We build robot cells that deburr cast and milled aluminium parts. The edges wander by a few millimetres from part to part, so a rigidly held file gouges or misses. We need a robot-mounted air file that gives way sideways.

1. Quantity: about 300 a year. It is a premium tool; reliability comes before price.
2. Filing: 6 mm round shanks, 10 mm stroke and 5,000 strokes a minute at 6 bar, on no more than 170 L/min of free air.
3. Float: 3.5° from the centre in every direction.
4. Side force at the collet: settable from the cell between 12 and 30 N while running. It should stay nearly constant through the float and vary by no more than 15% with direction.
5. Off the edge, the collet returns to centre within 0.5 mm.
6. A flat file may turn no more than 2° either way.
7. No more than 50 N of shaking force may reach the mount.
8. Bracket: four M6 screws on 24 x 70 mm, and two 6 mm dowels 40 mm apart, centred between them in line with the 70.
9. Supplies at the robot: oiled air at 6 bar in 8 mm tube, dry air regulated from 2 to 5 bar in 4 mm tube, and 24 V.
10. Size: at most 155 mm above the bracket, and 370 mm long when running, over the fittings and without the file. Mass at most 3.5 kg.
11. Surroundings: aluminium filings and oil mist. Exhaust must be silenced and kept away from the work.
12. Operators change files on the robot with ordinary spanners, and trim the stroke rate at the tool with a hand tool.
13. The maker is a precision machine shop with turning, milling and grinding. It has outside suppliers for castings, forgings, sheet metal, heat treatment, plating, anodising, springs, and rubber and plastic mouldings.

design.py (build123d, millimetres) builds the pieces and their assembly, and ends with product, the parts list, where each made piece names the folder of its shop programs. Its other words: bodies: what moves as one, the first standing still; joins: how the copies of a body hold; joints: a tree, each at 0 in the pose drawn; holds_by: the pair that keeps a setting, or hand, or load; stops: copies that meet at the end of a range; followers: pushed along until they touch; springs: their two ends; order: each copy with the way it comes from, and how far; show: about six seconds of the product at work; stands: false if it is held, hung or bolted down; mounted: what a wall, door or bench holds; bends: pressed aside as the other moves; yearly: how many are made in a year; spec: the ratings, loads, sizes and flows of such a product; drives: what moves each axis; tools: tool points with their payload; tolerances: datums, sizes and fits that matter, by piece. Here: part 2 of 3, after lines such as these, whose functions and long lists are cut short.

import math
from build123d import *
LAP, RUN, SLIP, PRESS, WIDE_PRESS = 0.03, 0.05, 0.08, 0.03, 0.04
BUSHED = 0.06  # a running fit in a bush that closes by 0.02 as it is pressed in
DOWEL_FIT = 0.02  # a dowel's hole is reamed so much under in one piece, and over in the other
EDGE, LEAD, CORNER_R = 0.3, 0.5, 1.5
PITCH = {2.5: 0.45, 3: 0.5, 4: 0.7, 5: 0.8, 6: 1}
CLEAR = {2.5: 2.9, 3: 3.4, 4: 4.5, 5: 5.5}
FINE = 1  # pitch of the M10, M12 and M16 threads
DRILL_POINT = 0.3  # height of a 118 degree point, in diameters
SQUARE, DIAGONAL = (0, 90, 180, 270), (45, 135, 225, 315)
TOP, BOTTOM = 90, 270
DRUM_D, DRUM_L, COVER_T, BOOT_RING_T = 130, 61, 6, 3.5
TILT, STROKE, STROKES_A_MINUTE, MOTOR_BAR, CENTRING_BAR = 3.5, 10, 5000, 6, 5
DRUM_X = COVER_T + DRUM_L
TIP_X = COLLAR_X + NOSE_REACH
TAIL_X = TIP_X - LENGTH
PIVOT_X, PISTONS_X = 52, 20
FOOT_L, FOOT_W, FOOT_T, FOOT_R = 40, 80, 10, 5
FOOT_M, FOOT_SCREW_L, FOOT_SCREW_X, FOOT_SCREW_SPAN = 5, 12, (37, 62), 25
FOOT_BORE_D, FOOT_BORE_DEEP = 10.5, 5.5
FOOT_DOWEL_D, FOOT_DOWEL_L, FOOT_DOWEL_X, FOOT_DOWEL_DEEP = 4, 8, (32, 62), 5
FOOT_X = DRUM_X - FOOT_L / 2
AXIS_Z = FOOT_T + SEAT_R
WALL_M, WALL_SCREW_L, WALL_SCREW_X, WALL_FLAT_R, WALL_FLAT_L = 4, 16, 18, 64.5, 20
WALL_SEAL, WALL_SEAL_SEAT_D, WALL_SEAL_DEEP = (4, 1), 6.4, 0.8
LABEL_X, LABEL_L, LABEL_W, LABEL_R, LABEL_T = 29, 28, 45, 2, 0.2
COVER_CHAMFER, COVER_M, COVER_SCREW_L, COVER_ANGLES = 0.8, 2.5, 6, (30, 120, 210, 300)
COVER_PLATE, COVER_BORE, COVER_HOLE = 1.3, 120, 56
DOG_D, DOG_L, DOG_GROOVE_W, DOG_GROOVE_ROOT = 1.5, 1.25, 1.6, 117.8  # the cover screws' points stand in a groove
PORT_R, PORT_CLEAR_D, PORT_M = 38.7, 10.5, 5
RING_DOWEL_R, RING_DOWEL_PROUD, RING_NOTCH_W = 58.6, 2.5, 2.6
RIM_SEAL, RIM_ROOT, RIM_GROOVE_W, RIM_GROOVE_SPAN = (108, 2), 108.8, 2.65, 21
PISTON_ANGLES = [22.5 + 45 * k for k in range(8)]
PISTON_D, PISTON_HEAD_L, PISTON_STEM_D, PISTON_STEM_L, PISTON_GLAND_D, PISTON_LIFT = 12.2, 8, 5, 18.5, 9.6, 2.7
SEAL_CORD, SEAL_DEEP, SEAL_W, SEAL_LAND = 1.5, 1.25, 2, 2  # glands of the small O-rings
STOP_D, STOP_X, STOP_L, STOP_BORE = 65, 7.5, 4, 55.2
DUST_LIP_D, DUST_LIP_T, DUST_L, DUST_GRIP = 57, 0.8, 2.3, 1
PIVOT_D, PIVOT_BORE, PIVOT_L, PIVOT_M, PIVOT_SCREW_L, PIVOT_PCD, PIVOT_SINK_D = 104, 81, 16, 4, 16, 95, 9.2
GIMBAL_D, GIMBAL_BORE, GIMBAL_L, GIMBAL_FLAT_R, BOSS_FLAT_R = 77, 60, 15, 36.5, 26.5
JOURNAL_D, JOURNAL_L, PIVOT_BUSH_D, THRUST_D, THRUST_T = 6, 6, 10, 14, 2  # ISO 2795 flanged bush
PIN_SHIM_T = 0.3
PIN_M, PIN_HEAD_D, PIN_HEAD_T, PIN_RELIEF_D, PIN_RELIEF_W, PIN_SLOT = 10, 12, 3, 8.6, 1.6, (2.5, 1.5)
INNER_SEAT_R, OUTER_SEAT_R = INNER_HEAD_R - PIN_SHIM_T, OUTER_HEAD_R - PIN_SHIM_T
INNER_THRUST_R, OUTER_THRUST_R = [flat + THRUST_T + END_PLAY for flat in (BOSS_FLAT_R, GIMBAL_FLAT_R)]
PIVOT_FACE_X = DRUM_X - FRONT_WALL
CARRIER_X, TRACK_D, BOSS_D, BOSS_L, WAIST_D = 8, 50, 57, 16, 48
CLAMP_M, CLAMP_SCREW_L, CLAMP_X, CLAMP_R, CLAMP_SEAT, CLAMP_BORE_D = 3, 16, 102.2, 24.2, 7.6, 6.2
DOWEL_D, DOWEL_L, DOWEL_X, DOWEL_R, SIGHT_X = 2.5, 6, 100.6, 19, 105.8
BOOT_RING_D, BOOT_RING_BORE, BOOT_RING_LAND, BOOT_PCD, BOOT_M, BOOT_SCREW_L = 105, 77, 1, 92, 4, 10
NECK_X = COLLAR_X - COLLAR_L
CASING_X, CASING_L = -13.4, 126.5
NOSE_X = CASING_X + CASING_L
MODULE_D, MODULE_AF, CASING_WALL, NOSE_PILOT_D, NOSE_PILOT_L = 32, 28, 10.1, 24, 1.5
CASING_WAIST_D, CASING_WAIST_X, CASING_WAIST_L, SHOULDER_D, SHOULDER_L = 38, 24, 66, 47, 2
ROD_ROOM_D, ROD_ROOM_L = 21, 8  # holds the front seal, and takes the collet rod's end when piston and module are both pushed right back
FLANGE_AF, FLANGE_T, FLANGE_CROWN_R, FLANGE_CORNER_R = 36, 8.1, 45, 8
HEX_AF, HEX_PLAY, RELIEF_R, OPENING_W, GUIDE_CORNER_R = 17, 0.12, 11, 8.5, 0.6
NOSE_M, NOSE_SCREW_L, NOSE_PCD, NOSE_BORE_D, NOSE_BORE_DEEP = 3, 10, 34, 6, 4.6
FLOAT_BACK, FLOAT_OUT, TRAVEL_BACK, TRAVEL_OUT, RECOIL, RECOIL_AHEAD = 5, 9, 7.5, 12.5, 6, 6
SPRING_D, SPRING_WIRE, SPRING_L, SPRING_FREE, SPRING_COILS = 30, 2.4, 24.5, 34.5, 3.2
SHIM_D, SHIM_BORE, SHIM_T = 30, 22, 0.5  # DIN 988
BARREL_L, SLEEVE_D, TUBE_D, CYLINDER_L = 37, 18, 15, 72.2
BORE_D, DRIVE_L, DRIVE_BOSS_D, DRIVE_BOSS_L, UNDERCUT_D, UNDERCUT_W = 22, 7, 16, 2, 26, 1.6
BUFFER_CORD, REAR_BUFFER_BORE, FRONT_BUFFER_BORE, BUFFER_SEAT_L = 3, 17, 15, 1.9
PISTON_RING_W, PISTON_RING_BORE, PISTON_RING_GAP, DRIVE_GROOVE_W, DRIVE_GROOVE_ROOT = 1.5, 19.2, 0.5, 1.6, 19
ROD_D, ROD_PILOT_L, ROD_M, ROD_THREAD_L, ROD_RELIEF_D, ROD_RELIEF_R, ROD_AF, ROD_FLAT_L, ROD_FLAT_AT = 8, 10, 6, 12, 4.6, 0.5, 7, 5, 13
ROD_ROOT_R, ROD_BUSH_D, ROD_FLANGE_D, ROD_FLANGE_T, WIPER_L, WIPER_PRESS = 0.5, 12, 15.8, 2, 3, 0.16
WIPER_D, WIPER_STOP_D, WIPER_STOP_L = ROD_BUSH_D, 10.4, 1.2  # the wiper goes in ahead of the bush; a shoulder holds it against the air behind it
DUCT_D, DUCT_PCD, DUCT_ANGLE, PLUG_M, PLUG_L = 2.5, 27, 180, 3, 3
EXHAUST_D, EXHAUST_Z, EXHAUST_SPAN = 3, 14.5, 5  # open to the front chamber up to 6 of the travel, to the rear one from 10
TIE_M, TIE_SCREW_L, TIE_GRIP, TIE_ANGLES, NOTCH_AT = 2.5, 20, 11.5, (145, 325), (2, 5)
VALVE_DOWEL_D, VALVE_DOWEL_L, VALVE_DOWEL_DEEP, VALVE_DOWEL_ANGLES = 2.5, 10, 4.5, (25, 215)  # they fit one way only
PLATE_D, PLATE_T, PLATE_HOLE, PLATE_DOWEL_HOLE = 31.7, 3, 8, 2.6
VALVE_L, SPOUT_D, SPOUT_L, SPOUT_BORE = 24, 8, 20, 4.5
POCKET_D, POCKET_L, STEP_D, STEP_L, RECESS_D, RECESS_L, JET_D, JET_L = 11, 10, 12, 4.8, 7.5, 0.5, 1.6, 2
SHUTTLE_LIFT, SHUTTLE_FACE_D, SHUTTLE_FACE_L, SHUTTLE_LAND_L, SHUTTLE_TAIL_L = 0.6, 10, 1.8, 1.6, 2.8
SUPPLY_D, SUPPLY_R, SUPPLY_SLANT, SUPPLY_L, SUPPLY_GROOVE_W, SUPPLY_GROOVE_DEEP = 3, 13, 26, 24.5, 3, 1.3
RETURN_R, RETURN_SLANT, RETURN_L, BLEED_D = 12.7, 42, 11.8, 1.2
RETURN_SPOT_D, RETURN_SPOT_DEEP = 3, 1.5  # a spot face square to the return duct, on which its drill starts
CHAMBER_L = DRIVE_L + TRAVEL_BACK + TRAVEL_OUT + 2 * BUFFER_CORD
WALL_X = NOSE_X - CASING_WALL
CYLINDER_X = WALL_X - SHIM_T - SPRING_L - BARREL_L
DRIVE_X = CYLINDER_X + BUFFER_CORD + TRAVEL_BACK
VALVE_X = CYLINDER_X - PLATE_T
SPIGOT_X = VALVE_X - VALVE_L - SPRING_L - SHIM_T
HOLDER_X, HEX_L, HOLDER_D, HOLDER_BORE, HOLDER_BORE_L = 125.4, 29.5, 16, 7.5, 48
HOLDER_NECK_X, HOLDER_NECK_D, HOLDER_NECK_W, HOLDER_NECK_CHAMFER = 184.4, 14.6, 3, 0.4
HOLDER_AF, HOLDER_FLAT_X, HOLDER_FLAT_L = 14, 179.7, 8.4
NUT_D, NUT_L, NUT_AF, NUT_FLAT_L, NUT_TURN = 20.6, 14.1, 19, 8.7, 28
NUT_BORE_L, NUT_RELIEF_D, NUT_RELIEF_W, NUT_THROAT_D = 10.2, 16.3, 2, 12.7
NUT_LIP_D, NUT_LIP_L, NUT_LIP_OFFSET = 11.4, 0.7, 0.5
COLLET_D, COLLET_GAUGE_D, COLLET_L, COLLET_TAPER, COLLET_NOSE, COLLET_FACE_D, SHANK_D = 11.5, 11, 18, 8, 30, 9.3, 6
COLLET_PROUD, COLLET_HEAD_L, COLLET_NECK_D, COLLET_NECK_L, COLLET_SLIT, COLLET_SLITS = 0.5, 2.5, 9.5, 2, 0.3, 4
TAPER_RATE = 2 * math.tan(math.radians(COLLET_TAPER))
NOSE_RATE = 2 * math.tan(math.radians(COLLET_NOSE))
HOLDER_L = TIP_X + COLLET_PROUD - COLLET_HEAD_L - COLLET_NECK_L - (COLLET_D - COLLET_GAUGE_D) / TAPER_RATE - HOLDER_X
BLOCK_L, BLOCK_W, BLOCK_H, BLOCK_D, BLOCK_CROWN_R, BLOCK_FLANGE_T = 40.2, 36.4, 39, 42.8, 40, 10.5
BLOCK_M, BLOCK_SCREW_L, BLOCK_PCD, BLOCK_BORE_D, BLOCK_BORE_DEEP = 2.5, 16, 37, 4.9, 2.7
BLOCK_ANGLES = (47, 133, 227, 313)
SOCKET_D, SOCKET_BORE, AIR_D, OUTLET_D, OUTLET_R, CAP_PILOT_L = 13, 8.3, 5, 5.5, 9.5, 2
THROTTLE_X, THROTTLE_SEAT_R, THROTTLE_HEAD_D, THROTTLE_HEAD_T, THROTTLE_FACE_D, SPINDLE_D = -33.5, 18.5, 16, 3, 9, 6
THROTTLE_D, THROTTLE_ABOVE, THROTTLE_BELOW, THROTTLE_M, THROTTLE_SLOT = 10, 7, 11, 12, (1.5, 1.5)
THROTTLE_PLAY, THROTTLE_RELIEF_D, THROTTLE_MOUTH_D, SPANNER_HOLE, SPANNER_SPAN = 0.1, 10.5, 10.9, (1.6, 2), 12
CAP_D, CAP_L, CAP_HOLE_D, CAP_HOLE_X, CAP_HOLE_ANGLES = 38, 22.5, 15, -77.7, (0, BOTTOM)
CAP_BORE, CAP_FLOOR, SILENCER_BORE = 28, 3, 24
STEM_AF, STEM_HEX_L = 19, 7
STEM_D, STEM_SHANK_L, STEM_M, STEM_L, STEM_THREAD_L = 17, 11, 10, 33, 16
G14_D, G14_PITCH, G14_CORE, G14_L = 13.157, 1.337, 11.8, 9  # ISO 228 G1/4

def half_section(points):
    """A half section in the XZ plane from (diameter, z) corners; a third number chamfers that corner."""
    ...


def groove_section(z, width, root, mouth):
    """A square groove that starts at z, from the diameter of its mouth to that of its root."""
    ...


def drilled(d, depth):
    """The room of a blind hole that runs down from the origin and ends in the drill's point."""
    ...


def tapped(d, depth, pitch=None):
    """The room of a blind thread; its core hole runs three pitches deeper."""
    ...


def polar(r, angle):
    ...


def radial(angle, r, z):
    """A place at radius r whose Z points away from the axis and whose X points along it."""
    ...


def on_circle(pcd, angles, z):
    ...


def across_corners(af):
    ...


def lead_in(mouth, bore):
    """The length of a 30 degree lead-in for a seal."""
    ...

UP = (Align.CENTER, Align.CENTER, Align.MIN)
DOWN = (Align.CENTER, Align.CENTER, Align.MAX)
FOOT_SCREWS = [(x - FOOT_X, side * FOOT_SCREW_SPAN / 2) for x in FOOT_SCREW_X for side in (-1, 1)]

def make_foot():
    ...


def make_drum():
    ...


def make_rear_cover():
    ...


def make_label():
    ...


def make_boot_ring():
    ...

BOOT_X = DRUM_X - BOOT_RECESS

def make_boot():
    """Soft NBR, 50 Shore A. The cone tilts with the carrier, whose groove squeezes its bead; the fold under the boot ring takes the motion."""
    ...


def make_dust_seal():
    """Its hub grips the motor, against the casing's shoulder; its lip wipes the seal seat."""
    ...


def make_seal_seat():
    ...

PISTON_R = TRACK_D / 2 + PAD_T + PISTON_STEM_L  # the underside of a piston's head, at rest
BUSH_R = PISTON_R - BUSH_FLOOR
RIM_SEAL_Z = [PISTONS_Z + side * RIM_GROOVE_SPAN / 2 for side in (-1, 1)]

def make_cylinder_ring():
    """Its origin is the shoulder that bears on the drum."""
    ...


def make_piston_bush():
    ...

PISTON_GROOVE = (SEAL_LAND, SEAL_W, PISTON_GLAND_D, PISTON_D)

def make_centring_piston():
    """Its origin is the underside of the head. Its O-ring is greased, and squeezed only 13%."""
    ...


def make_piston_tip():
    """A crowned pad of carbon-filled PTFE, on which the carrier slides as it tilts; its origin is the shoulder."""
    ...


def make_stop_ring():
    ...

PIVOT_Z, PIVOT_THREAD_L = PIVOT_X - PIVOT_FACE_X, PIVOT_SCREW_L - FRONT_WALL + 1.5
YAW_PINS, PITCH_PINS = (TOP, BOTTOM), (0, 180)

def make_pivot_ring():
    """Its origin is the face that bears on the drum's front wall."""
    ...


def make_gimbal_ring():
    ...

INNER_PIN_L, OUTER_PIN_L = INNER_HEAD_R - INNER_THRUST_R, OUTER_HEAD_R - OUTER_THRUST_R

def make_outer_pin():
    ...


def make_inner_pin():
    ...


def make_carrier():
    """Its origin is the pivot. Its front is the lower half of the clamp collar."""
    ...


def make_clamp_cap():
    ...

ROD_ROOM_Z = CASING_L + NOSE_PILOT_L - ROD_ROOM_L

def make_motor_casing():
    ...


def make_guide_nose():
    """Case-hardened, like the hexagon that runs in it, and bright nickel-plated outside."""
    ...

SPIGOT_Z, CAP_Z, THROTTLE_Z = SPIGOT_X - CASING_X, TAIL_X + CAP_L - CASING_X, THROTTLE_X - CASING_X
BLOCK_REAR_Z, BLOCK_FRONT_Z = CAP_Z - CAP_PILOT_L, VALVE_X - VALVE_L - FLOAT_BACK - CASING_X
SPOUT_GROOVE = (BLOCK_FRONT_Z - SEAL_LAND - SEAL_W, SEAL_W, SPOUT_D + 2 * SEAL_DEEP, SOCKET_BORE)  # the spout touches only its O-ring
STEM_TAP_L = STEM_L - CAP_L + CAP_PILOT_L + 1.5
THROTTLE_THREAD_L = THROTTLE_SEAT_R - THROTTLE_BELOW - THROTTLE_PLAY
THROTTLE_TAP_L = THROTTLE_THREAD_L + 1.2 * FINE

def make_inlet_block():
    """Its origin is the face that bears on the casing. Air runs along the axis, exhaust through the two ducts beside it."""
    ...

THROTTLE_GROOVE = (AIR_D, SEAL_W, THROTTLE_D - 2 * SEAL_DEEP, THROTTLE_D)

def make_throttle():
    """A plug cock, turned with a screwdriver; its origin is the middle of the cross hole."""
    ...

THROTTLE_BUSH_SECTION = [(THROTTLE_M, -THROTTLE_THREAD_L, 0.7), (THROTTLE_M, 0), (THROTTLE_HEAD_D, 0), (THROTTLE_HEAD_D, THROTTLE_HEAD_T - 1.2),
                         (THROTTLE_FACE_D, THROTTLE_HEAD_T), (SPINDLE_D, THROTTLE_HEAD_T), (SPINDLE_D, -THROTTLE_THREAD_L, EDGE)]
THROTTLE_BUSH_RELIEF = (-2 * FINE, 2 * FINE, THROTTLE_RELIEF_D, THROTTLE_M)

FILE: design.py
def make_throttle_bush():
    with BuildPart() as bush:
        revolve(half_section(THROTTLE_BUSH_SECTION), Axis.Z)
        revolve(groove_section(*THROTTLE_BUSH_RELIEF), Axis.Z, mode=Mode.SUBTRACT)
        with Locations(*on_circle(SPANNER_SPAN, (TOP, BOTTOM), THROTTLE_HEAD_T)):  # for a pin spanner
            add(drilled(*SPANNER_HOLE), mode=Mode.SUBTRACT)
    return bush.part


CAP_SECTION = [(CAP_D, 0, LEAD), (CAP_D, CAP_L, LEAD), (CAP_BORE, CAP_L, EDGE), (CAP_BORE, CAP_FLOOR), (STEM_D, CAP_FLOOR), (STEM_D, 0, EDGE)]


def make_exhaust_cap():
    with BuildPart() as cap:
        revolve(half_section(CAP_SECTION), Axis.Z)
        with Locations(*[radial(angle, CAP_D / 2, CAP_HOLE_X - TAIL_X) for angle in CAP_HOLE_ANGLES]):
            Hole(CAP_HOLE_D / 2, CAP_D / 4)
    return cap.part


STEM_CORNERS = across_corners(STEM_AF)
STEM_SECTION = [(STEM_AF - LEAD, -STEM_HEX_L), (STEM_CORNERS, 1 - STEM_HEX_L), (STEM_CORNERS, -1), (STEM_AF - LEAD, 0), (STEM_D - 2 * SLIP, 0),
                (STEM_D - 2 * SLIP, STEM_SHANK_L, 1), (STEM_M, STEM_SHANK_L), (STEM_M, STEM_L, 0.7), (AIR_D, STEM_L), (AIR_D, -STEM_HEX_L)]


def make_inlet_stem():
    """It carries the air through the exhaust cap, and clamps the cap; its thread is fitted with sealant."""
    with BuildPart() as stem:
        revolve(half_section(STEM_SECTION), Axis.Z)
        with BuildSketch():
            Circle(STEM_AF)
            RegularPolygon(STEM_AF / 2, 6, major_radius=False, rotation=30, mode=Mode.SUBTRACT)
        extrude(amount=-STEM_HEX_L, mode=Mode.SUBTRACT)
        with Locations(Location((0, 0, -STEM_HEX_L), (180, 0, 0))):
            Cylinder(G14_D / 2, G14_L, align=DOWN, mode=Mode.SUBTRACT)
            add(drilled(G14_CORE, G14_L + 3 * G14_PITCH), mode=Mode.SUBTRACT)
    return stem.part


# ---------------------------------------------------------------- the floating module

def exhaust_flats():
    """What the module's two flats take away; the exhaust runs along them."""
    with BuildSketch() as sketch:
        with GridLocations(0, MODULE_AF + MODULE_D, 1, 2):
            Rectangle(MODULE_D, MODULE_D)
    return sketch.sketch


SLEEVE_Z, BUFFER_SEAT_D = BARREL_L + SPRING_L + SHIM_T - FLOAT_OUT, REAR_BUFFER_BORE + 2 * BUFFER_CORD
BORE_Z = BUFFER_SEAT_L + lead_in(BUFFER_SEAT_D, BORE_D)  # this cone leads the piston ring in, and keeps the rear buffer in its seat
WIPER_STOP_Z = CYLINDER_L - WIPER_STOP_L
CYLINDER_SECTION = [(MODULE_D - SLIP, 0, EDGE), (MODULE_D - SLIP, BARREL_L, EDGE), (SLEEVE_D, BARREL_L), (SLEEVE_D, SLEEVE_Z),
                    (TUBE_D - SLIP, SLEEVE_Z), (TUBE_D - SLIP, CYLINDER_L, LEAD), (WIPER_STOP_D, CYLINDER_L, EDGE), (WIPER_STOP_D, WIPER_STOP_Z),
                    (ROD_BUSH_D, WIPER_STOP_Z), (ROD_BUSH_D, CHAMBER_L, EDGE), (BORE_D, CHAMBER_L), (BORE_D, BORE_Z),
                    (BUFFER_SEAT_D, BUFFER_SEAT_L), (BUFFER_SEAT_D, 0)]
UNDERCUT = (CHAMBER_L - UNDERCUT_W, UNDERCUT_W, UNDERCUT_D, BORE_D)
TIE_THREAD_L, PLUG_THREAD_L = TIE_SCREW_L - TIE_GRIP - PLATE_T + 1, PLUG_L + EDGE + 2 * PITCH[PLUG_M]
DUCT_AT = polar(DUCT_PCD / 2, DUCT_ANGLE)


def make_cylinder():
    """Its origin is the valve face. The wall duct reaches the front chamber through the undercut; it is drilled from both ends, and plugged in front."""
    with BuildPart() as cylinder:
        revolve(half_section(CYLINDER_SECTION), Axis.Z)
        revolve(groove_section(*UNDERCUT), Axis.Z, mode=Mode.SUBTRACT)
        extrude(exhaust_flats(), BARREL_L, mode=Mode.SUBTRACT)
        with Locations((*DUCT_AT, BARREL_L)):
            Cylinder(DUCT_D / 2, BARREL_L, align=DOWN, mode=Mode.SUBTRACT)
            Cylinder(PLUG_M / 2, PLUG_THREAD_L, align=DOWN, mode=Mode.SUBTRACT)
        with Locations(*[Location(at, (180, 0, 0)) for at in on_circle(DUCT_PCD, TIE_ANGLES, 0)]):
            add(tapped(TIE_M, TIE_THREAD_L), mode=Mode.SUBTRACT)
        with Locations(*[Location(at, (180, 0, 0)) for at in on_circle(DUCT_PCD, VALVE_DOWEL_ANGLES, 0)]):
            add(drilled(VALVE_DOWEL_D + DOWEL_FIT, VALVE_DOWEL_DEEP), mode=Mode.SUBTRACT)
        with Locations(radial(TOP, 0, EXHAUST_Z)):
            with GridLocations(0, EXHAUST_SPAN, 1, 2):
                Hole(EXHAUST_D / 2)
    return cylinder.part


ROD_BUSH_L = WIPER_STOP_Z - CHAMBER_L - WIPER_L - LEAD
ROD_BUSH_SECTION = [(ROD_FLANGE_D, -ROD_FLANGE_T), (FRONT_BUFFER_BORE, 0), (ROD_BUSH_D + WIDE_PRESS, 0), (ROD_BUSH_D + WIDE_PRESS, ROD_BUSH_L, LEAD),
                    (ROD_D, ROD_BUSH_L, EDGE), (ROD_D, -ROD_FLANGE_T, LEAD)]


def make_rod_bush():
    """The front buffer is stretched over its dovetailed flange."""
    with BuildPart() as bush:
        revolve(half_section(ROD_BUSH_SECTION), Axis.Z)
    return bush.part


ROD_L = HOLDER_X + ROD_PILOT_L - DRIVE_X
DRIVE_SECTION = [(0, -DRIVE_BOSS_L), (DRIVE_BOSS_D, -DRIVE_BOSS_L, LEAD), (DRIVE_BOSS_D, 0), (BORE_D - LAP, 0), (BORE_D - LAP, DRIVE_L),
                 (ROD_D - BUSHED, DRIVE_L), (ROD_D - BUSHED, ROD_L, EDGE), (ROD_M, ROD_L), (ROD_M, ROD_L + ROD_THREAD_L, 0.7), (0, ROD_L + ROD_THREAD_L)]
DRIVE_GROOVE = ((DRIVE_L - DRIVE_GROOVE_W) / 2, DRIVE_GROOVE_W, DRIVE_GROOVE_ROOT, BORE_D)
ROD_RELIEF = (ROD_L, 2 * PITCH[ROD_M], ROD_RELIEF_D, ROD_M)


def make_drive_piston():
    """Its origin is the head's rear face. The head's edges time the exhaust ports, and stay sharp. The rod's end is the collet rod's pilot."""
    z, width, root, _ = ROD_RELIEF
    with BuildPart() as piston:
        revolve(half_section(DRIVE_SECTION), Axis.Z)
        fillet(piston.edges().filter_by(GeomType.CIRCLE).filter_by_position(Axis.Z, DRIVE_L, DRIVE_L).sort_by(SortBy.RADIUS)[0], ROD_ROOT_R)
        revolve(groove_section(*DRIVE_GROOVE), Axis.Z, mode=Mode.SUBTRACT)
        with BuildSketch(Plane.XZ):
            with Locations((root / 2, z)):
                RectangleRounded(ROD_D, width, ROD_RELIEF_R, align=(Align.MIN, Align.MIN))
        revolve(axis=Axis.Z, mode=Mode.SUBTRACT)
        with Locations(*[radial(angle, ROD_AF / 2, ROD_L - ROD_FLAT_AT) for angle in (0, 180)]):
            Box(ROD_FLAT_L, ROD_D, ROD_D, align=UP, mode=Mode.SUBTRACT)
    return piston.part


PLATE_SECTION = [(PLATE_D, 0), (PLATE_D, PLATE_T), (PLATE_HOLE, PLATE_T), (PLATE_HOLE, 0)]
PLATE_HOLES = [(DUCT_D, [DUCT_ANGLE]), (CLEAR[TIE_M], TIE_ANGLES), (PLATE_DOWEL_HOLE, VALVE_DOWEL_ANGLES)]


def make_valve_plate():
    with BuildPart() as plate:
        revolve(half_section(PLATE_SECTION), Axis.Z)
        extrude(exhaust_flats(), PLATE_T, mode=Mode.SUBTRACT)
        for d, angles in PLATE_HOLES:
            with Locations(*on_circle(DUCT_PCD, angles, 0)):
                Hole(d / 2)
    return plate.part


SPOUT_Z, JET_Z = -VALVE_L - SPOUT_L, -POCKET_L - RECESS_L
VALVE_SECTION = [(SPOUT_D - 1, SPOUT_Z), (SPOUT_D - SLIP, SPOUT_Z + 1), (SPOUT_D - SLIP, -VALVE_L), (MODULE_D - SLIP, -VALVE_L, LEAD),
                 (MODULE_D - SLIP, 0, EDGE), (STEP_D, 0), (STEP_D, -STEP_L), (POCKET_D, -STEP_L), (POCKET_D, -POCKET_L), (RECESS_D, -POCKET_L),
                 (RECESS_D, JET_Z), (JET_D, JET_Z), (JET_D, JET_Z - JET_L + DRILL_POINT * (SPOUT_BORE - JET_D)), (SPOUT_BORE, JET_Z - JET_L),
                 (SPOUT_BORE, SPOUT_Z)]
BLEED_Z = BLEED_D / 2 - STEP_L
SUPPLY_MOUTH, RETURN_MOUTH = (0, SUPPLY_R, SUPPLY_SLANT), (DUCT_ANGLE, RETURN_R, RETURN_SLANT)
VALVE_DUCTS = [(SUPPLY_MOUTH, SUPPLY_D, SUPPLY_L), (RETURN_MOUTH, RETURN_SPOT_D, RETURN_SPOT_DEEP), (RETURN_MOUTH, DUCT_D, RETURN_L)]


def slanted(angle, r, slant):
    """The mouth of a duct in the valve face, which leans toward the axis as it goes in."""
    return Rot(0, 0, angle) * Pos(r, 0) * Rot(0, slant, 0)


def make_valve_seat():
    """Its origin is the valve face. With the shuttle back, the supply duct feeds the plate's hole and drives the piston out.
    With it forward, the jet feeds the return duct and drives the piston in. The pressure drop at the open exhaust ports
    and the air that the piston packs ahead of it throw the shuttle over."""
    with BuildPart() as seat:
        revolve(half_section(VALVE_SECTION), Axis.Z)
        extrude(exhaust_flats(), -VALVE_L, mode=Mode.SUBTRACT)
        with BuildSketch():
            SlotCenterPoint((SUPPLY_R / 2, 0), (SUPPLY_R, 0), SUPPLY_GROOVE_W)
        extrude(amount=-SUPPLY_GROOVE_DEEP, mode=Mode.SUBTRACT)
        for mouth, d, length in VALVE_DUCTS:
            with Locations(slanted(*mouth) * Pos(0, 0, d)):
                Cylinder(d / 2, length + d, align=DOWN, mode=Mode.SUBTRACT)
        with Locations(radial(TOP, 0, BLEED_Z)):  # vents the shuttle's step to both flats
            Hole(BLEED_D / 2)
        # the notches take the heads of the two screws, and lead the exhaust from the flats in under the spring
        for side in (1, -1):
            with BuildSketch(Plane.XZ.offset(side * NOTCH_AT[1])):
                with Locations((side * (NOTCH_AT[0] + MODULE_D / 2), -TIE_GRIP - MODULE_D / 2)):
                    RectangleRounded(MODULE_D, MODULE_D, CORNER_R)
            extrude(amount=side * MODULE_D, mode=Mode.SUBTRACT)
        with Locations(*on_circle(DUCT_PCD, TIE_ANGLES, 0)):
            Hole(CLEAR[TIE_M] / 2, TIE_GRIP)
        with Locations(*on_circle(DUCT_PCD, VALVE_DOWEL_ANGLES, 0)):
            add(drilled(VALVE_DOWEL_D - DOWEL_FIT, VALVE_DOWEL_DEEP), mode=Mode.SUBTRACT)
    return seat.part


SHUTTLE_L, SHUTTLE_STEP_Z = POCKET_L - SHUTTLE_LIFT, -SHUTTLE_FACE_L - SHUTTLE_LAND_L
SHUTTLE_SECTION = [(0, -SHUTTLE_L), (SHUTTLE_FACE_D, -SHUTTLE_L), (SHUTTLE_FACE_D, SHUTTLE_TAIL_L - SHUTTLE_L),
                   (POCKET_D - LAP, SHUTTLE_TAIL_L - SHUTTLE_L), (POCKET_D - LAP, SHUTTLE_STEP_Z), (STEP_D - LAP, SHUTTLE_STEP_Z),
                   (STEP_D - LAP, -SHUTTLE_FACE_L), (SHUTTLE_FACE_D, -SHUTTLE_FACE_L), (SHUTTLE_FACE_D, 0), (0, 0)]


def make_shuttle():
    """Its two lands seal by their close fit alone; what passes them is lost through the bleed."""
    with BuildPart() as shuttle:
        revolve(half_section(SHUTTLE_SECTION), Axis.Z)
    return shuttle.part


def make_buffer_spring():
    with BuildPart() as spring:
        Cylinder(SPRING_D / 2, SPRING_L, align=UP)
        Hole(SPRING_D / 2 - SPRING_WIRE)
    return spring.part


# ---------------------------------------------------------------- collet rod and nut

HEX_D = across_corners(HEX_AF) - 0.4  # the corners are turned off
TAPER_L = (COLLET_GAUGE_D - HOLDER_BORE) / TAPER_RATE
ROD_PILOT_D = ROD_D - BUSHED + LAP
HOLDER_SECTION = [(HOLDER_D, 0), (HEX_D, 0.9), (HEX_D, HEX_L - 0.9), (HOLDER_D, HEX_L), (HOLDER_D, HOLDER_L, 0.7), (COLLET_GAUGE_D, HOLDER_L),
                  (HOLDER_BORE, HOLDER_L - TAPER_L), (HOLDER_BORE, HOLDER_L - HOLDER_BORE_L), (ROD_M, HOLDER_L - HOLDER_BORE_L),
                  (ROD_M, ROD_PILOT_L), (ROD_PILOT_D, ROD_PILOT_L), (ROD_PILOT_D, 0, EDGE)]
HOLDER_NECK = (HOLDER_NECK_X - HOLDER_X, HOLDER_NECK_W, HOLDER_NECK_D, HOLDER_D)


def make_collet_rod():
    """Its hexagon is hardened, and ground true to the pilot bore."""
    z, width, *_ = HOLDER_NECK
    with BuildPart() as rod:
        revolve(half_section(HOLDER_SECTION), Axis.Z)
        revolve(groove_section(*HOLDER_NECK), Axis.Z, mode=Mode.SUBTRACT)
        rims = rod.edges().filter_by(GeomType.CIRCLE).filter_by_position(Axis.Z, z - EDGE, z + width + EDGE)
        chamfer(rims.group_by(SortBy.RADIUS)[-1], HOLDER_NECK_CHAMFER)
        with BuildSketch():
            Circle(HEX_AF)
            RegularPolygon((HEX_AF - HEX_PLAY) / 2, 6, major_radius=False, rotation=30, mode=Mode.SUBTRACT)
        extrude(amount=HEX_L, mode=Mode.SUBTRACT)
        with Locations(*[radial(angle, HOLDER_AF / 2, HOLDER_FLAT_X - HOLDER_X) for angle in (TOP, BOTTOM)]):
            Box(HOLDER_FLAT_L, HOLDER_D, HOLDER_D, align=UP, mode=Mode.SUBTRACT)
    return rod.part


NUT_MOUTH_D, NUT_CATCH_D = COLLET_FACE_D + COLLET_PROUD * NOSE_RATE, NUT_LIP_D - 2 * NUT_LIP_OFFSET
NUT_SECTION = [(NUT_D, 0, LEAD), (NUT_D, NUT_L, LEAD), (NUT_MOUTH_D, NUT_L), (NUT_THROAT_D, NUT_L - (NUT_THROAT_D - NUT_MOUTH_D) / NOSE_RATE),
               (NUT_THROAT_D, NUT_BORE_L + NUT_LIP_L), (NUT_CATCH_D, NUT_BORE_L + NUT_LIP_L), (NUT_CATCH_D, NUT_BORE_L),
               (HOLDER_D, NUT_BORE_L), (HOLDER_D, 0)]
NUT_RELIEF = (NUT_BORE_L - NUT_RELIEF_W, NUT_RELIEF_W, NUT_RELIEF_D, HOLDER_D - FINE)


def make_collet_nut():
    """Its 30 degree cone drives the collet into the rod's taper; the eccentric lip behind the cone draws it out again.
    Held to the lip's wide side, the collet's head clicks through, closing by only 0.1."""
    with BuildPart() as nut:
        revolve(half_section(NUT_SECTION), Axis.Z)
        with Locations((NUT_LIP_OFFSET, 0, NUT_BORE_L)):
            Cylinder(NUT_LIP_D / 2, NUT_LIP_L, align=UP, mode=Mode.SUBTRACT)
        revolve(groove_section(*NUT_RELIEF), Axis.Z, mode=Mode.SUBTRACT)
        with Locations(*[radial(angle, NUT_AF / 2, NUT_L / 2) for angle in SQUARE]):
            Box(NUT_FLAT_L, NUT_D, NUT_D, align=UP, mode=Mode.SUBTRACT)
    return nut.part


# ---------------------------------------------------------------- bought parts

def make_collet():
    """DIN 6499 ER11 for a shank of 6; its origin is the front face."""
    body_z = -COLLET_HEAD_L - COLLET_NECK_L
    with BuildPart() as collet:
        revolve(half_section([(SHANK_D, 0), (COLLET_FACE_D, 0), (COLLET_D, (COLLET_FACE_D - COLLET_D) / NOSE_RATE), (COLLET_D, -COLLET_HEAD_L),
                              (COLLET_NECK_D, -COLLET_HEAD_L), (COLLET_NECK_D, body_z), (COLLET_D, body_z),
                              (COLLET_D - (COLLET_L + body_z) * TAPER_RATE, -COLLET_L), (SHANK_D, -COLLET_L)]), Axis.Z)
        for start, z in ((0, 0), (180 / COLLET_SLITS, body_z)):  # slits from each end in turn
            with Locations((0, 0, z)):
                with PolarLocations(COLLET_D / 2, COLLET_SLITS, start):
                    Box(COLLET_D, COLLET_SLIT, COLLET_L + body_z, align=DOWN, mode=Mode.SUBTRACT)
    return collet.part


def make_silencer():
    with BuildPart() as sleeve:
        Cylinder(CAP_BORE / 2 - SLIP, CAP_L - CAP_FLOOR - CAP_PILOT_L, align=UP)
        Hole(SILENCER_BORE / 2)
    return sleeve.part


def make_piston_ring():
    """Split, of filled PTFE; the air presses it outward, so it crosses the exhaust ports without being pinched."""
    with BuildPart() as ring:
        Cylinder(BORE_D / 2, PISTON_RING_W)
        Hole(PISTON_RING_BORE / 2)
        with Locations((BORE_D / 2, 0, 0)):
            Box(BORE_D / 2, PISTON_RING_GAP, PISTON_RING_W, mode=Mode.SUBTRACT)
    return ring.part


def make_pivot_bush():
    """ISO 2795; it is pressed in on a sizing mandrel, which leaves its bore at H7. Its origin is the underside of the flange."""
    seat_d, end_z = PIVOT_BUSH_D + PRESS, THRUST_T - JOURNAL_L
    with BuildPart() as bush:
        revolve(half_section([(seat_d, end_z, EDGE), (seat_d, 0), (THRUST_D, 0), (THRUST_D, THRUST_T, EDGE),
                              (JOURNAL_D, THRUST_T, EDGE), (JOURNAL_D, end_z)]), Axis.Z)
    return bush.part


def make_rod_wiper():
    """Its lip points outward, so the air that leaks along the rod lifts it, oils it and blows it clean."""
    lip_d, heel_d = ROD_D - BUSHED - RUN, ROD_D + 0.6
    with BuildPart() as wiper:
        revolve(half_section([(heel_d, 0), (WIPER_D + WIPER_PRESS, 0, EDGE), (WIPER_D + WIPER_PRESS, WIPER_L, EDGE), (heel_d + 1.6, WIPER_L), (heel_d + 1.6, 1.2),
                              (heel_d, WIPER_L), (lip_d, WIPER_L), (heel_d, 1.2)]), Axis.Z)
    return wiper.part


def make_front_seal():
    """Its lip points back, so the exhaust presses it onto the cylinder's tube; its origin is the lip's end."""
    lip_d, heel_d = TUBE_D - SLIP - RUN, TUBE_D + 0.6
    with BuildPart() as seal:
        revolve(half_section([(lip_d, 0), (heel_d, 0), (heel_d + 1.6, WIPER_L - 1.2), (heel_d + 1.6, 0), (ROD_ROOM_D + WIPER_PRESS, 0, EDGE),
                              (ROD_ROOM_D + WIPER_PRESS, WIPER_L, EDGE), (heel_d, WIPER_L), (heel_d, WIPER_L - 1.2)]), Axis.Z)
    return seal.part


def make_spring_shim():
    with BuildPart() as shim:
        Cylinder(SHIM_D / 2, SHIM_T, align=UP)
        Hole(SHIM_BORE / 2)
    return shim.part


def make_pin_shim():
    """It lies in the pilot bore, clamped under a gimbal pin's head; a thicker one gives more end play."""
    with BuildPart() as shim:
        Cylinder((PIN_HEAD_D - SLIP) / 2, PIN_SHIM_T, align=UP)
        Hole((PIN_M + SLIP) / 2)
    return shim.part


MOTOR_FITTING_L, PORT_FITTING_L = 6.5, 4  # lengths of their threads
MOTOR_FITTING_SEAL, PORT_FITTING_SEAL, FITTING_GLAND = (13, 1), (5, 1), 0.8


def make_motor_fitting():
    """Push-in fitting for 8 mm tube, G1/4; its origin is the sealing face."""
    with BuildPart() as fitting:
        revolve(half_section([(6, -MOTOR_FITTING_L), (G14_D, -MOTOR_FITTING_L, 0.7), (G14_D, FITTING_GLAND), (15.7, FITTING_GLAND), (15.7, 0),
                              (16.6, 0), (16.6, 10.2, 0.5), (14.5, 10.2), (14.5, 15), (13, 15), (13, 16.4),
                              (17, 16.4, 0.3), (17, 18.8, 0.5), (8, 18.8, 0.5), (8, 2), (6, 2)]), Axis.Z)
        with BuildSketch():
            RegularPolygon(8.5, 6, major_radius=False)
            Circle(8, mode=Mode.SUBTRACT)
        extrude(amount=6)
        with Locations((0, 0, 6)):
            with PolarLocations(8.2, 6):
                Box(1.2, 4.5, 4, align=UP)
    return fitting.part


def make_port_fitting():
    """Round push-in fitting for 4 mm tube, M5, tightened by the hexagon inside; its origin is the sealing face."""
    with BuildPart() as fitting:
        revolve(half_section([(2, -PORT_FITTING_L), (PORT_M, -PORT_FITTING_L, 0.5), (PORT_M, FITTING_GLAND), (7.6, FITTING_GLAND), (7.6, 0),
                              (10, 0, 0.3), (10, 9.6, 0.4), (8, 9.6), (8, 12.4), (6.5, 12.4), (6.5, 13.7),
                              (10.2, 13.7), (10.2, 15.6, 0.3), (4, 15.6, 0.3), (4, 2), (2, 2)]), Axis.Z)
        with BuildSketch(Plane.XY.offset(2)):
            RegularPolygon(1.25, 6, major_radius=False)
        extrude(amount=-3, mode=Mode.SUBTRACT)
    return fitting.part


def socket(af, z):
    with BuildSketch(Plane.XY.offset(z)) as sketch:
        RegularPolygon(af / 2, 6, major_radius=False)
    return sketch.sketch


def shank(d, length):
    return [(0, -length), (d, -length, 0.12 * d)]


def make_cap_screw(d, length):
    """ISO 4762."""
    head, af = {2.5: (4.5, 2), 3: (5.5, 2.5), 5: (8.5, 4)}[d]
    with BuildPart() as screw:
        revolve(half_section([*shank(d, length), (d, 0), (head, 0), (head, d, 0.1 * d), (0, d)]), Axis.Z)
        extrude(socket(af, d), -0.55 * d, mode=Mode.SUBTRACT)
    return screw.part


def make_button_screw(length):
    """ISO 7380, M4."""
    with BuildPart() as screw:
        with BuildSketch(Plane.XZ):
            with BuildLine():
                Polyline((1.7, 2.2), (0, 2.2), (0, -length), (1.5, -length), (2, 0.5 - length), (2, 0), (3.8, 0), (3.8, 0.35))
                RadiusArc((3.8, 0.35), (1.7, 2.2), -4)
            make_face()
        revolve(axis=Axis.Z)
        extrude(socket(2.5, 2.2), -1.4, mode=Mode.SUBTRACT)
    return screw.part


SUNK_HEAD_D = 8.96


def make_sunk_screw(length):
    """ISO 10642, M4."""
    with BuildPart() as screw:
        revolve(half_section([*shank(4, length), (4, 2 - SUNK_HEAD_D / 2), (SUNK_HEAD_D, 0), (0, 0)]), Axis.Z)
        extrude(socket(2.5, 0), -1.8, mode=Mode.SUBTRACT)
    return screw.part


def make_set_screw(d, length):
    """ISO 4026."""
    with BuildPart() as screw:
        revolve(half_section([*shank(d, length), (d, 0), (0, 0)]), Axis.Z)
        extrude(socket(d / 2, 0), -0.4 * length, mode=Mode.SUBTRACT)
    return screw.part


def make_dog_screw(d, length):
    """ISO 4028."""
    with BuildPart() as screw:
        revolve(half_section([(0, -length), (DOG_D, -length), (DOG_D, DOG_L - length), (d, DOG_L - length, EDGE), (d, 0), (0, 0)]), Axis.Z)
        extrude(socket(d / 2, 0), -2, mode=Mode.SUBTRACT)
    return screw.part


def make_dowel(d, length):
    """ISO 2338."""
    with BuildPart() as dowel:
        Cylinder(d / 2, length, align=UP)
        chamfer(dowel.edges().filter_by(GeomType.CIRCLE), 0.1 * d)
    return dowel.part


def make_o_ring(bore, cord):
    with BuildPart() as ring:
        Torus((bore + cord) / 2, cord / 2)
    return ring.part


PISTON_SEAL, THROTTLE_SEAL = [(d - 2 * SEAL_CORD, SEAL_CORD) for d in (PISTON_D, THROTTLE_D)]
SPOUT_SEAL, REAR_BUFFER, FRONT_BUFFER = (SPOUT_D, SEAL_CORD), (REAR_BUFFER_BORE, BUFFER_CORD), (FRONT_BUFFER_BORE, BUFFER_CORD)


# ---------------------------------------------------------------- assembly

def station(x):
    """A place on the tool axis, with Z toward the collet and Y up."""
    return Plane((x, 0, AXIS_Z), x_dir=(0, 1, 0), z_dir=(1, 0, 0)).location


def spoke(angle, r, x):
    return station(0) * radial(angle, r, x)


def bolt_circle(pcd, angles, x, flip=False):
    return [station(0) * Location(at, (180 * flip, 0, 0)) for at in on_circle(pcd, angles, x)]


def middle(groove):
    return groove[0] + groove[1] / 2


FLIP = Rot(180, 0, 0)
SPRINGS_X = (CYLINDER_X + BARREL_L, SPIGOT_X + SHIM_T)

if __name__ == "__main__":
    piston_bush, centring_piston, piston_tip, pivot_bush = make_piston_bush(), make_centring_piston(), make_piston_tip(), make_pivot_bush()
    outer_pin, inner_pin, buffer_spring, spring_shim = make_outer_pin(), make_inner_pin(), make_buffer_spring(), make_spring_shim()
    dowel, foot_dowel, valve_dowel = make_dowel(DOWEL_D, DOWEL_L), make_dowel(FOOT_DOWEL_D, FOOT_DOWEL_L), make_dowel(VALVE_DOWEL_D, VALVE_DOWEL_L)
    foot_screw, clamp_screw = make_cap_screw(FOOT_M, FOOT_SCREW_L), make_cap_screw(CLAMP_M, CLAMP_SCREW_L)
    nose_screw, block_screw, tie_screw = make_cap_screw(NOSE_M, NOSE_SCREW_L), make_cap_screw(BLOCK_M, BLOCK_SCREW_L), make_cap_screw(TIE_M, TIE_SCREW_L)
    wall_screw, boot_screw, pivot_screw = make_button_screw(WALL_SCREW_L), make_button_screw(BOOT_SCREW_L), make_sunk_screw(PIVOT_SCREW_L)
    cover_screw, pin_shim = make_dog_screw(COVER_M, COVER_SCREW_L), make_pin_shim()
    rim_seal, piston_seal, wall_seal = make_o_ring(*RIM_SEAL), make_o_ring(*PISTON_SEAL), make_o_ring(*WALL_SEAL)
    assembly = Compound(children=[
        station(COVER_T) * make_drum(),  # Drum-1
        Pos(FOOT_X, 0, 0) * make_foot(),  # Foot-1

        *[Pos(FOOT_X + x, y, FOOT_BORE_DEEP) * FLIP * foot_screw for x, y in FOOT_SCREWS],  # Foot screw
        *[Pos(x, 0, FOOT_T - FOOT_DOWEL_L / 2) * foot_dowel for x in FOOT_DOWEL_X],  # Foot dowel
        station(LABEL_X) * make_label(),  # Label-1
        station(0) * make_rear_cover(),  # Rear cover-1
        *[spoke(a, DOG_GROOVE_ROOT / 2 + COVER_SCREW_L, COVER_T / 2) * cover_screw for a in COVER_ANGLES],  # Cover screw
        station(COVER_PLATE) * make_seal_seat(),  # Seal seat-1
        station(CARRIER_X - SHOULDER_L - DUST_L) * make_dust_seal(),  # Dust seal-1
        station(STOP_X) * make_stop_ring(),  # Stop ring-1
        station(COVER_T) * make_cylinder_ring(),  # Cylinder ring-1
        *[station(COVER_T + z) * rim_seal for z in RIM_SEAL_Z],  # Rim O-ring
        *[spoke(a, BUSH_R, PISTONS_X) * piston_bush for a in PISTON_ANGLES],  # Piston bush
        *[spoke(a, PISTON_R, PISTONS_X) * centring_piston for a in PISTON_ANGLES],  # Centring piston
        *[spoke(a, PISTON_R - PISTON_STEM_L, PISTONS_X) * piston_tip for a in PISTON_ANGLES],  # Piston tip
        *[spoke(a, PISTON_R + middle(PISTON_GROOVE), PISTONS_X) * piston_seal for a in PISTON_ANGLES],  # Piston O-ring
        *[spoke(a, WALL_FLAT_R, WALL_SCREW_X) * wall_screw for a in DIAGONAL],  # Wall screw
        *[spoke(a, WALL_FLAT_R - WALL_SEAL_DEEP / 2, WALL_SCREW_X) * wall_seal for a in DIAGONAL],  # Wall O-ring
        station(COVER_T) * Pos(*polar(PORT_R, BOTTOM)) * FLIP * make_port_fitting(),  # Compliance fitting-1
        station(COVER_T - FITTING_GLAND / 2) * Pos(*polar(PORT_R, BOTTOM)) * make_o_ring(*PORT_FITTING_SEAL),  # Compliance fitting O-ring-1
        station(PIVOT_FACE_X) * make_pivot_ring(),  # Pivot ring-1
        *[place * pivot_screw for place in bolt_circle(PIVOT_PCD, DIAGONAL, DRUM_X - (PIVOT_SINK_D - SUNK_HEAD_D) / 2)],  # Pivot ring screw
        *[spoke(a, OUTER_THRUST_R, PIVOT_X) * outer_pin for a in YAW_PINS],  # Outer pin
        station(BOOT_X) * make_boot(),  # Boot-1
        station(DRUM_X) * make_boot_ring(),  # Boot ring-1
        *[place * boot_screw for place in bolt_circle(BOOT_PCD, SQUARE, DRUM_X + BOOT_RING_T)],  # Boot ring screw
        station(PIVOT_X) * make_gimbal_ring(),  # Gimbal ring-1
        *[spoke(a, GIMBAL_FLAT_R if a in YAW_PINS else BOSS_FLAT_R, PIVOT_X) * pivot_bush for a in YAW_PINS + PITCH_PINS],  # Pivot bush
        station(PIVOT_X) * make_carrier(),  # Carrier-1
        *[spoke(a, INNER_THRUST_R, PIVOT_X) * inner_pin for a in PITCH_PINS],  # Inner pin
        *[spoke(a, OUTER_SEAT_R if a in YAW_PINS else INNER_SEAT_R, PIVOT_X) * pin_shim for a in YAW_PINS + PITCH_PINS],  # Pin shim
        station(NECK_X) * make_clamp_cap(),  # Clamp cap-1
        *[Pos(0, side * CLAMP_R) * spoke(TOP, CLAMP_SEAT, CLAMP_X) * clamp_screw for side in (-1, 1)],  # Clamp screw
        spoke(TOP, DOWEL_R, DOWEL_X) * dowel,  # Dowel-1
        station(COVER_T - RING_DOWEL_PROUD) * Pos(*polar(RING_DOWEL_R, TOP)) * dowel,  # Dowel-2
        station(CASING_X) * make_motor_casing(),  # Motor casing-1
        station(CASING_X + ROD_ROOM_Z) * make_front_seal(),  # Front seal-1
        station(NOSE_X) * make_guide_nose(),  # Guide nose-1
        *[place * nose_screw for place in bolt_circle(NOSE_PCD, DIAGONAL, NOSE_X + FLANGE_T - NOSE_BORE_DEEP)],  # Nose screw
        station(CASING_X) * make_inlet_block(),  # Inlet block-1
        *[place * block_screw for place in bolt_circle(BLOCK_PCD, BLOCK_ANGLES, CASING_X - BLOCK_FLANGE_T + BLOCK_BORE_DEEP, True)],  # Block screw
        spoke(BOTTOM, 0, THROTTLE_X) * make_throttle(),  # Throttle-1
        spoke(BOTTOM, middle(THROTTLE_GROOVE), THROTTLE_X) * make_o_ring(*THROTTLE_SEAL),  # Throttle O-ring-1
        spoke(BOTTOM, THROTTLE_SEAT_R, THROTTLE_X) * make_throttle_bush(),  # Throttle bush-1
        station(TAIL_X) * make_exhaust_cap(),  # Exhaust cap-1
        station(TAIL_X + CAP_FLOOR) * make_silencer(),  # Silencer-1
        station(TAIL_X) * make_inlet_stem(),  # Inlet stem-1
        station(TAIL_X - STEM_HEX_L) * FLIP * make_motor_fitting(),  # Motor fitting-1
        station(TAIL_X - STEM_HEX_L - FITTING_GLAND / 2) * make_o_ring(*MOTOR_FITTING_SEAL),  # Motor fitting O-ring-1
        *[station(x) * spring_shim for x in (WALL_X - SHIM_T, SPIGOT_X)],  # Spring shim
        *[station(x) * buffer_spring for x in SPRINGS_X],  # Buffer spring
        station(CYLINDER_X) * make_cylinder(),  # Cylinder-1
        station(CYLINDER_X + CHAMBER_L) * make_rod_bush(),  # Rod bush-1
        station(CYLINDER_X + WIPER_STOP_Z - WIPER_L) * make_rod_wiper(),  # Rod wiper-1
        station(CYLINDER_X + BUFFER_CORD / 2) * make_o_ring(*REAR_BUFFER),  # Rear buffer-1
        station(CYLINDER_X + CHAMBER_L - BUFFER_CORD / 2) * make_o_ring(*FRONT_BUFFER),  # Front buffer-1
        station(CYLINDER_X + BARREL_L - EDGE) * Pos(*DUCT_AT) * make_set_screw(PLUG_M, PLUG_L),  # Duct plug-1
        *[place * valve_dowel for place in bolt_circle(DUCT_PCD, VALVE_DOWEL_ANGLES, VALVE_X + (PLATE_T - VALVE_DOWEL_L) / 2)],  # Valve dowel
        station(VALVE_X) * make_valve_plate(),  # Valve plate-1
        station(VALVE_X) * make_valve_seat(),  # Valve seat-1
        station(CASING_X + middle(SPOUT_GROOVE)) * make_o_ring(*SPOUT_SEAL),  # Spout O-ring-1
        *[place * tie_screw for place in bolt_circle(DUCT_PCD, TIE_ANGLES, VALVE_X - TIE_GRIP, True)],  # Valve screw
        station(VALVE_X) * make_shuttle(),  # Shuttle-1
        station(DRIVE_X) * make_drive_piston(),  # Drive piston-1
        station(DRIVE_X + middle(DRIVE_GROOVE)) * make_piston_ring(),  # Piston ring-1
        station(HOLDER_X) * make_collet_rod(),  # Collet rod-1
        station(TIP_X + COLLET_PROUD) * make_collet(),  # Collet-1
        station(TIP_X - NUT_L) * Rot(0, 0, NUT_TURN) * make_collet_nut(),  # Collet nut-1
    ])


# ---------------------------------------------------------------- product

def made(name, material, finish, **more):
    return {name: {"folder": name.lower().replace(" ", "_"), "material": material, "finish": finish, **more}}


def bought(name, what, **more):
    return {name: {"bought": what, **more}}


def screw(name, standard, d, length):
    return bought(name, f"{standard} M{d:g}x{length:g}", finish="stainless steel")


def o_ring(name, size):
    return bought(name, "ORING {:g}x{:g}".format(*size), material="rubber NBR")


def thread(male, d, pitch, start, end):
    return {"male": male, "d": d, "pitch": pitch, "from": [0, 0, start], "to": [0, 0, end]}


def pin_threads(angles, seat_r, bore, z):
    return [{"male": False, "d": PIN_M, "pitch": FINE, "from": [*polar(seat_r, angle), z], "to": [*polar(bore / 2, angle), z]} for angle in angles]


def copies(name, count):
    return [f"{name}-{k + 1}" for k in range(count)]


def axis_at(x):
    return [x, 0, AXIS_Z]


def outward(angle):
    return [0, *[round(v, 6) for v in polar(1, angle)]]


def put(names, way, travel):
    return {"put": [names] if isinstance(names, str) else names, "from": way, "travel": travel}


def put_round(name, angles, travel, first=1):
    return [put(f"{name}-{k}", outward(angle), travel) for k, angle in enumerate(angles, first)]


def shimmed_pins(name, angles, travel, first_shim=1):
    return [step for pair in zip(put_round("Pin shim", angles, travel, first_shim), put_round(name, angles, travel)) for step in pair]


def group(name, first, *steps):
    return {"group": name, "steps": [{"put": [first]}, *steps]}


FRONT, REAR, ABOVE, BELOW = [1, 0, 0], [-1, 0, 0], [0, 0, 1], [0, 0, -1]
ALUMINIUM, BRONZE, CASE_STEEL, ALLOY_STEEL = "aluminium 6061-T6", "phosphor bronze", "case-hardening steel 16MnCr5", "alloy steel 42CrMo4"
GREY, BLACK, DARK_STEEL, BRIGHT_NICKEL = "#58585a anodised aluminium", "#1c1c1e anodised aluminium", "#5c5c5e steel", "#d6d9de nickel"
PISTONS = list(enumerate(PISTON_ANGLES, 1))
THRUST_OUT = MOTOR_BAR / 10 * math.pi / 4 * BORE_D ** 2
THRUST_BACK = MOTOR_BAR / 10 * math.pi / 4 * (BORE_D ** 2 - ROD_D ** 2)
WORKING_TILT = 3  # the robot's path keeps the tool off its stop
SIDE_FORCE = 30
# Running, the module recoils against the rod; the supply pressure on its spout keeps it ahead of where it rests
STROKE_ENDS = [{"float": RECOIL_AHEAD, "stroke": -RECOIL_AHEAD, "shuttle": 0},
               {"float": RECOIL_AHEAD - RECOIL, "stroke": STROKE + RECOIL - RECOIL_AHEAD, "shuttle": SHUTTLE_LIFT}]
AT_REST = {"float": 0, "stroke": 0, "shuttle": 0}

product = {
    "name": "Radial floating air file",
    "yearly": 300,
    "pieces": {
        **made("Drum", ALUMINIUM, GREY),
        **made("Rear cover", ALUMINIUM, GREY),
        **made("Foot", ALUMINIUM, BLACK),
        **made("Boot ring", ALUMINIUM, "aluminium"),
        **made("Boot", "rubber NBR", "#161618 rubber"),
        **made("Dust seal", "rubber NBR", "black rubber"),
        **made("Seal seat", "acetal (POM)", "black plastic"),
        **made("Stop ring", "PA6", "white plastic"),
        **made("Cylinder ring", ALUMINIUM, "aluminium"),
        **made("Piston bush", BRONZE, "bronze"),
        **made("Centring piston", "stainless steel 303", "stainless steel"),
        **made("Piston tip", "PTFE", "black plastic"),
        **made("Pivot ring", ALUMINIUM, "aluminium", threads=pin_threads(YAW_PINS, OUTER_SEAT_R, PIVOT_BORE, PIVOT_Z)),
        **made("Gimbal ring", "steel C45", "blackened steel", threads=pin_threads(PITCH_PINS, INNER_SEAT_R, GIMBAL_BORE, 0)),
        **made("Outer pin", CASE_STEEL, "steel", threads=[thread(True, PIN_M, FINE, OUTER_PIN_L - PIN_RELIEF_W, 0)]),
        **made("Inner pin", CASE_STEEL, "steel", threads=[thread(True, PIN_M, FINE, INNER_PIN_L - PIN_RELIEF_W, 0)]),
        **made("Carrier", "aluminium 7075-T6", BLACK),
        **made("Clamp cap", ALUMINIUM, BLACK),
        **made("Motor casing", ALUMINIUM, "aluminium"),
        **made("Guide nose", CASE_STEEL, BRIGHT_NICKEL),
        **made("Inlet block", ALUMINIUM, "aluminium", threads=[
            thread(False, STEM_M, FINE, BLOCK_REAR_Z, BLOCK_REAR_Z + STEM_TAP_L),
            {"male": False, "d": THROTTLE_M, "pitch": FINE, "from": [0, -THROTTLE_SEAT_R, THROTTLE_Z], "to": [0, THROTTLE_TAP_L - THROTTLE_SEAT_R, THROTTLE_Z]}]),
        **made("Throttle", "brass C360", "brass"),
        **made("Throttle bush", "stainless steel 303", "stainless steel", threads=[thread(True, THROTTLE_M, FINE, -2 * FINE, -THROTTLE_THREAD_L)]),
        **made("Exhaust cap", ALUMINIUM, "aluminium"),
        **made("Inlet stem", "free-cutting steel 11SMnPb30", "nickel", threads=[
            thread(True, STEM_M, FINE, STEM_L - STEM_THREAD_L, STEM_L), thread(False, G14_D, G14_PITCH, -STEM_HEX_L, G14_L - STEM_HEX_L)]),
        **made("Buffer spring", "spring steel", "steel"),
        **made("Cylinder", CASE_STEEL, "steel"),
        **made("Rod bush", BRONZE, "bronze"),
        **made("Valve plate", ALLOY_STEEL, "steel"),
        **made("Valve seat", ALLOY_STEEL, "steel"),
        **made("Shuttle", "acetal (POM)", "white plastic"),
        **made("Drive piston", CASE_STEEL, "blackened steel", threads=[thread(True, ROD_M, PITCH[ROD_M], ROD_L + ROD_RELIEF[1], ROD_L + ROD_THREAD_L)]),
        **made("Collet rod", ALLOY_STEEL, DARK_STEEL, threads=[
            thread(False, ROD_M, PITCH[ROD_M], ROD_PILOT_L, HOLDER_L - HOLDER_BORE_L), thread(True, HOLDER_D, FINE, HOLDER_NECK[0] + HOLDER_NECK_W, HOLDER_L)]),
        **made("Collet nut", ALLOY_STEEL, DARK_STEEL, threads=[thread(False, HOLDER_D, FINE, 0, NUT_RELIEF[0])]),
        **bought("Collet", "collet DIN 6499 ER11, 6 mm", material="spring steel", finish="steel", grams=5),
        **bought("Piston ring", "split piston ring 22 x 19.2 x 1.5, carbon-filled PTFE", material="PTFE", finish="black plastic", grams=0.3, flexible=True),
        **bought("Rod wiper", "rod wiper 8 x 12 x 3 with PTFE lip", material="PTFE", finish="black plastic", grams=0.4, flexible=True),
        **bought("Front seal", "rod wiper 15 x 21 x 3 with PTFE lip", material="PTFE", finish="black plastic", grams=1, flexible=True),
        **bought("Pivot bush", "oil-filled sintered bronze flanged bush ISO 2795, 6 x 10 x 6, flange 14 x 2", material="sintered bronze", finish="bronze", grams=3),
        **bought("Spring shim", "shim ring DIN 988, 22 x 30 x 0.5", material="spring steel", finish="steel", grams=1.3),
        **bought("Pin shim", "shim ring 10 x 12 x 0.3, thickness picked at assembly", material="spring steel", finish="steel", grams=0.08),
        **bought("Silencer", "sintered bronze silencer sleeve 28 x 24 x 17.5", material="sintered bronze", finish="bronze", grams=15),
        **bought("Motor fitting", "push-in fitting 8 mm tube, G1/4, 10 bar", material="brass", finish="black plastic", grams=18,
                 threads=[thread(True, G14_D, G14_PITCH, 0, -MOTOR_FITTING_L)]),
        **bought("Compliance fitting", "push-in fitting 4 mm tube, M5, 10 bar", material="brass", finish="nickel", grams=5,
                 threads=[thread(True, PORT_M, PITCH[PORT_M], 0, -PORT_FITTING_L)]),
        **bought("Label", "self-adhesive polyester rating label 45 x 28", material="PET", finish="#78787a plastic", grams=0.3),
        **bought("Dowel", f"ISO2338 {DOWEL_D}x{DOWEL_L}", finish="blackened steel"),
        **bought("Foot dowel", f"ISO2338 {FOOT_DOWEL_D}x{FOOT_DOWEL_L}", finish="steel"),
        **bought("Valve dowel", f"ISO2338 {VALVE_DOWEL_D}x{VALVE_DOWEL_L}", finish="steel"),
        **screw("Foot screw", "ISO4762", FOOT_M, FOOT_SCREW_L),
        **screw("Clamp screw", "ISO4762", CLAMP_M, CLAMP_SCREW_L),
        **screw("Nose screw", "ISO4762", NOSE_M, NOSE_SCREW_L),
        **screw("Block screw", "ISO4762", BLOCK_M, BLOCK_SCREW_L),
        **screw("Valve screw", "ISO4762", TIE_M, TIE_SCREW_L),
        **screw("Wall screw", "ISO7380", WALL_M, WALL_SCREW_L),
        **screw("Boot ring screw", "ISO7380", BOOT_M, BOOT_SCREW_L),
        **screw("Pivot ring screw", "ISO10642", PIVOT_M, PIVOT_SCREW_L),
        **screw("Duct plug", "ISO4026", PLUG_M, PLUG_L),
        **bought("Cover screw", "socket set screw with dog point, ISO 4028 M2.5 x 6", material="stainless steel 304", finish="stainless steel", grams=0.15,
                 threads=[thread(True, COVER_M, PITCH[COVER_M], 0, DOG_L - COVER_SCREW_L)]),
        **o_ring("Rim O-ring", RIM_SEAL),
        **o_ring("Piston O-ring", PISTON_SEAL),
        **o_ring("Wall O-ring", WALL_SEAL),
        **o_ring("Rear buffer", REAR_BUFFER),
        **o_ring("Front buffer", FRONT_BUFFER),
        **o_ring("Spout O-ring", SPOUT_SEAL),
        **o_ring("Throttle O-ring", THROTTLE_SEAL),
        **o_ring("Motor fitting O-ring", MOTOR_FITTING_SEAL),
        **o_ring("Compliance fitting O-ring", PORT_FITTING_SEAL),
    },
    "bodies": {
        "frame": ["Drum-1", "Foot-1"],
        "gimbal": ["Gimbal ring-1", "Pivot bush-1", "Pivot bush-2", *copies("Inner pin", 2), "Pin shim-3", "Pin shim-4"],
        "motor": ["Carrier-1", "Pivot bush-3", "Pivot bush-4", "Clamp cap-1", *copies("Clamp screw", 2), "Dowel-1", "Motor casing-1", "Dust seal-1", "Front seal-1",
                  "Guide nose-1", *copies("Nose screw", 4), "Inlet block-1", "Spout O-ring-1", *copies("Block screw", 4), "Throttle bush-1", "Exhaust cap-1",
                  "Silencer-1", "Inlet stem-1", "Motor fitting-1", "Motor fitting O-ring-1", *copies("Buffer spring", 2), *copies("Spring shim", 2), "Boot-1"],
        "module": ["Cylinder-1", "Rod bush-1", "Rod wiper-1", "Rear buffer-1", "Front buffer-1", "Duct plug-1", "Valve plate-1", "Valve seat-1",
                   *copies("Valve dowel", 2), *copies("Valve screw", 2)],
        "rod": ["Drive piston-1", "Piston ring-1", "Collet rod-1", "Collet-1", "Collet nut-1"],
        "shuttle": ["Shuttle-1"],
        "throttle": ["Throttle-1", "Throttle O-ring-1"],
        **{f"piston {k}": [f"Centring piston-{k}", f"Piston tip-{k}", f"Piston O-ring-{k}"] for k, _ in PISTONS},
    },
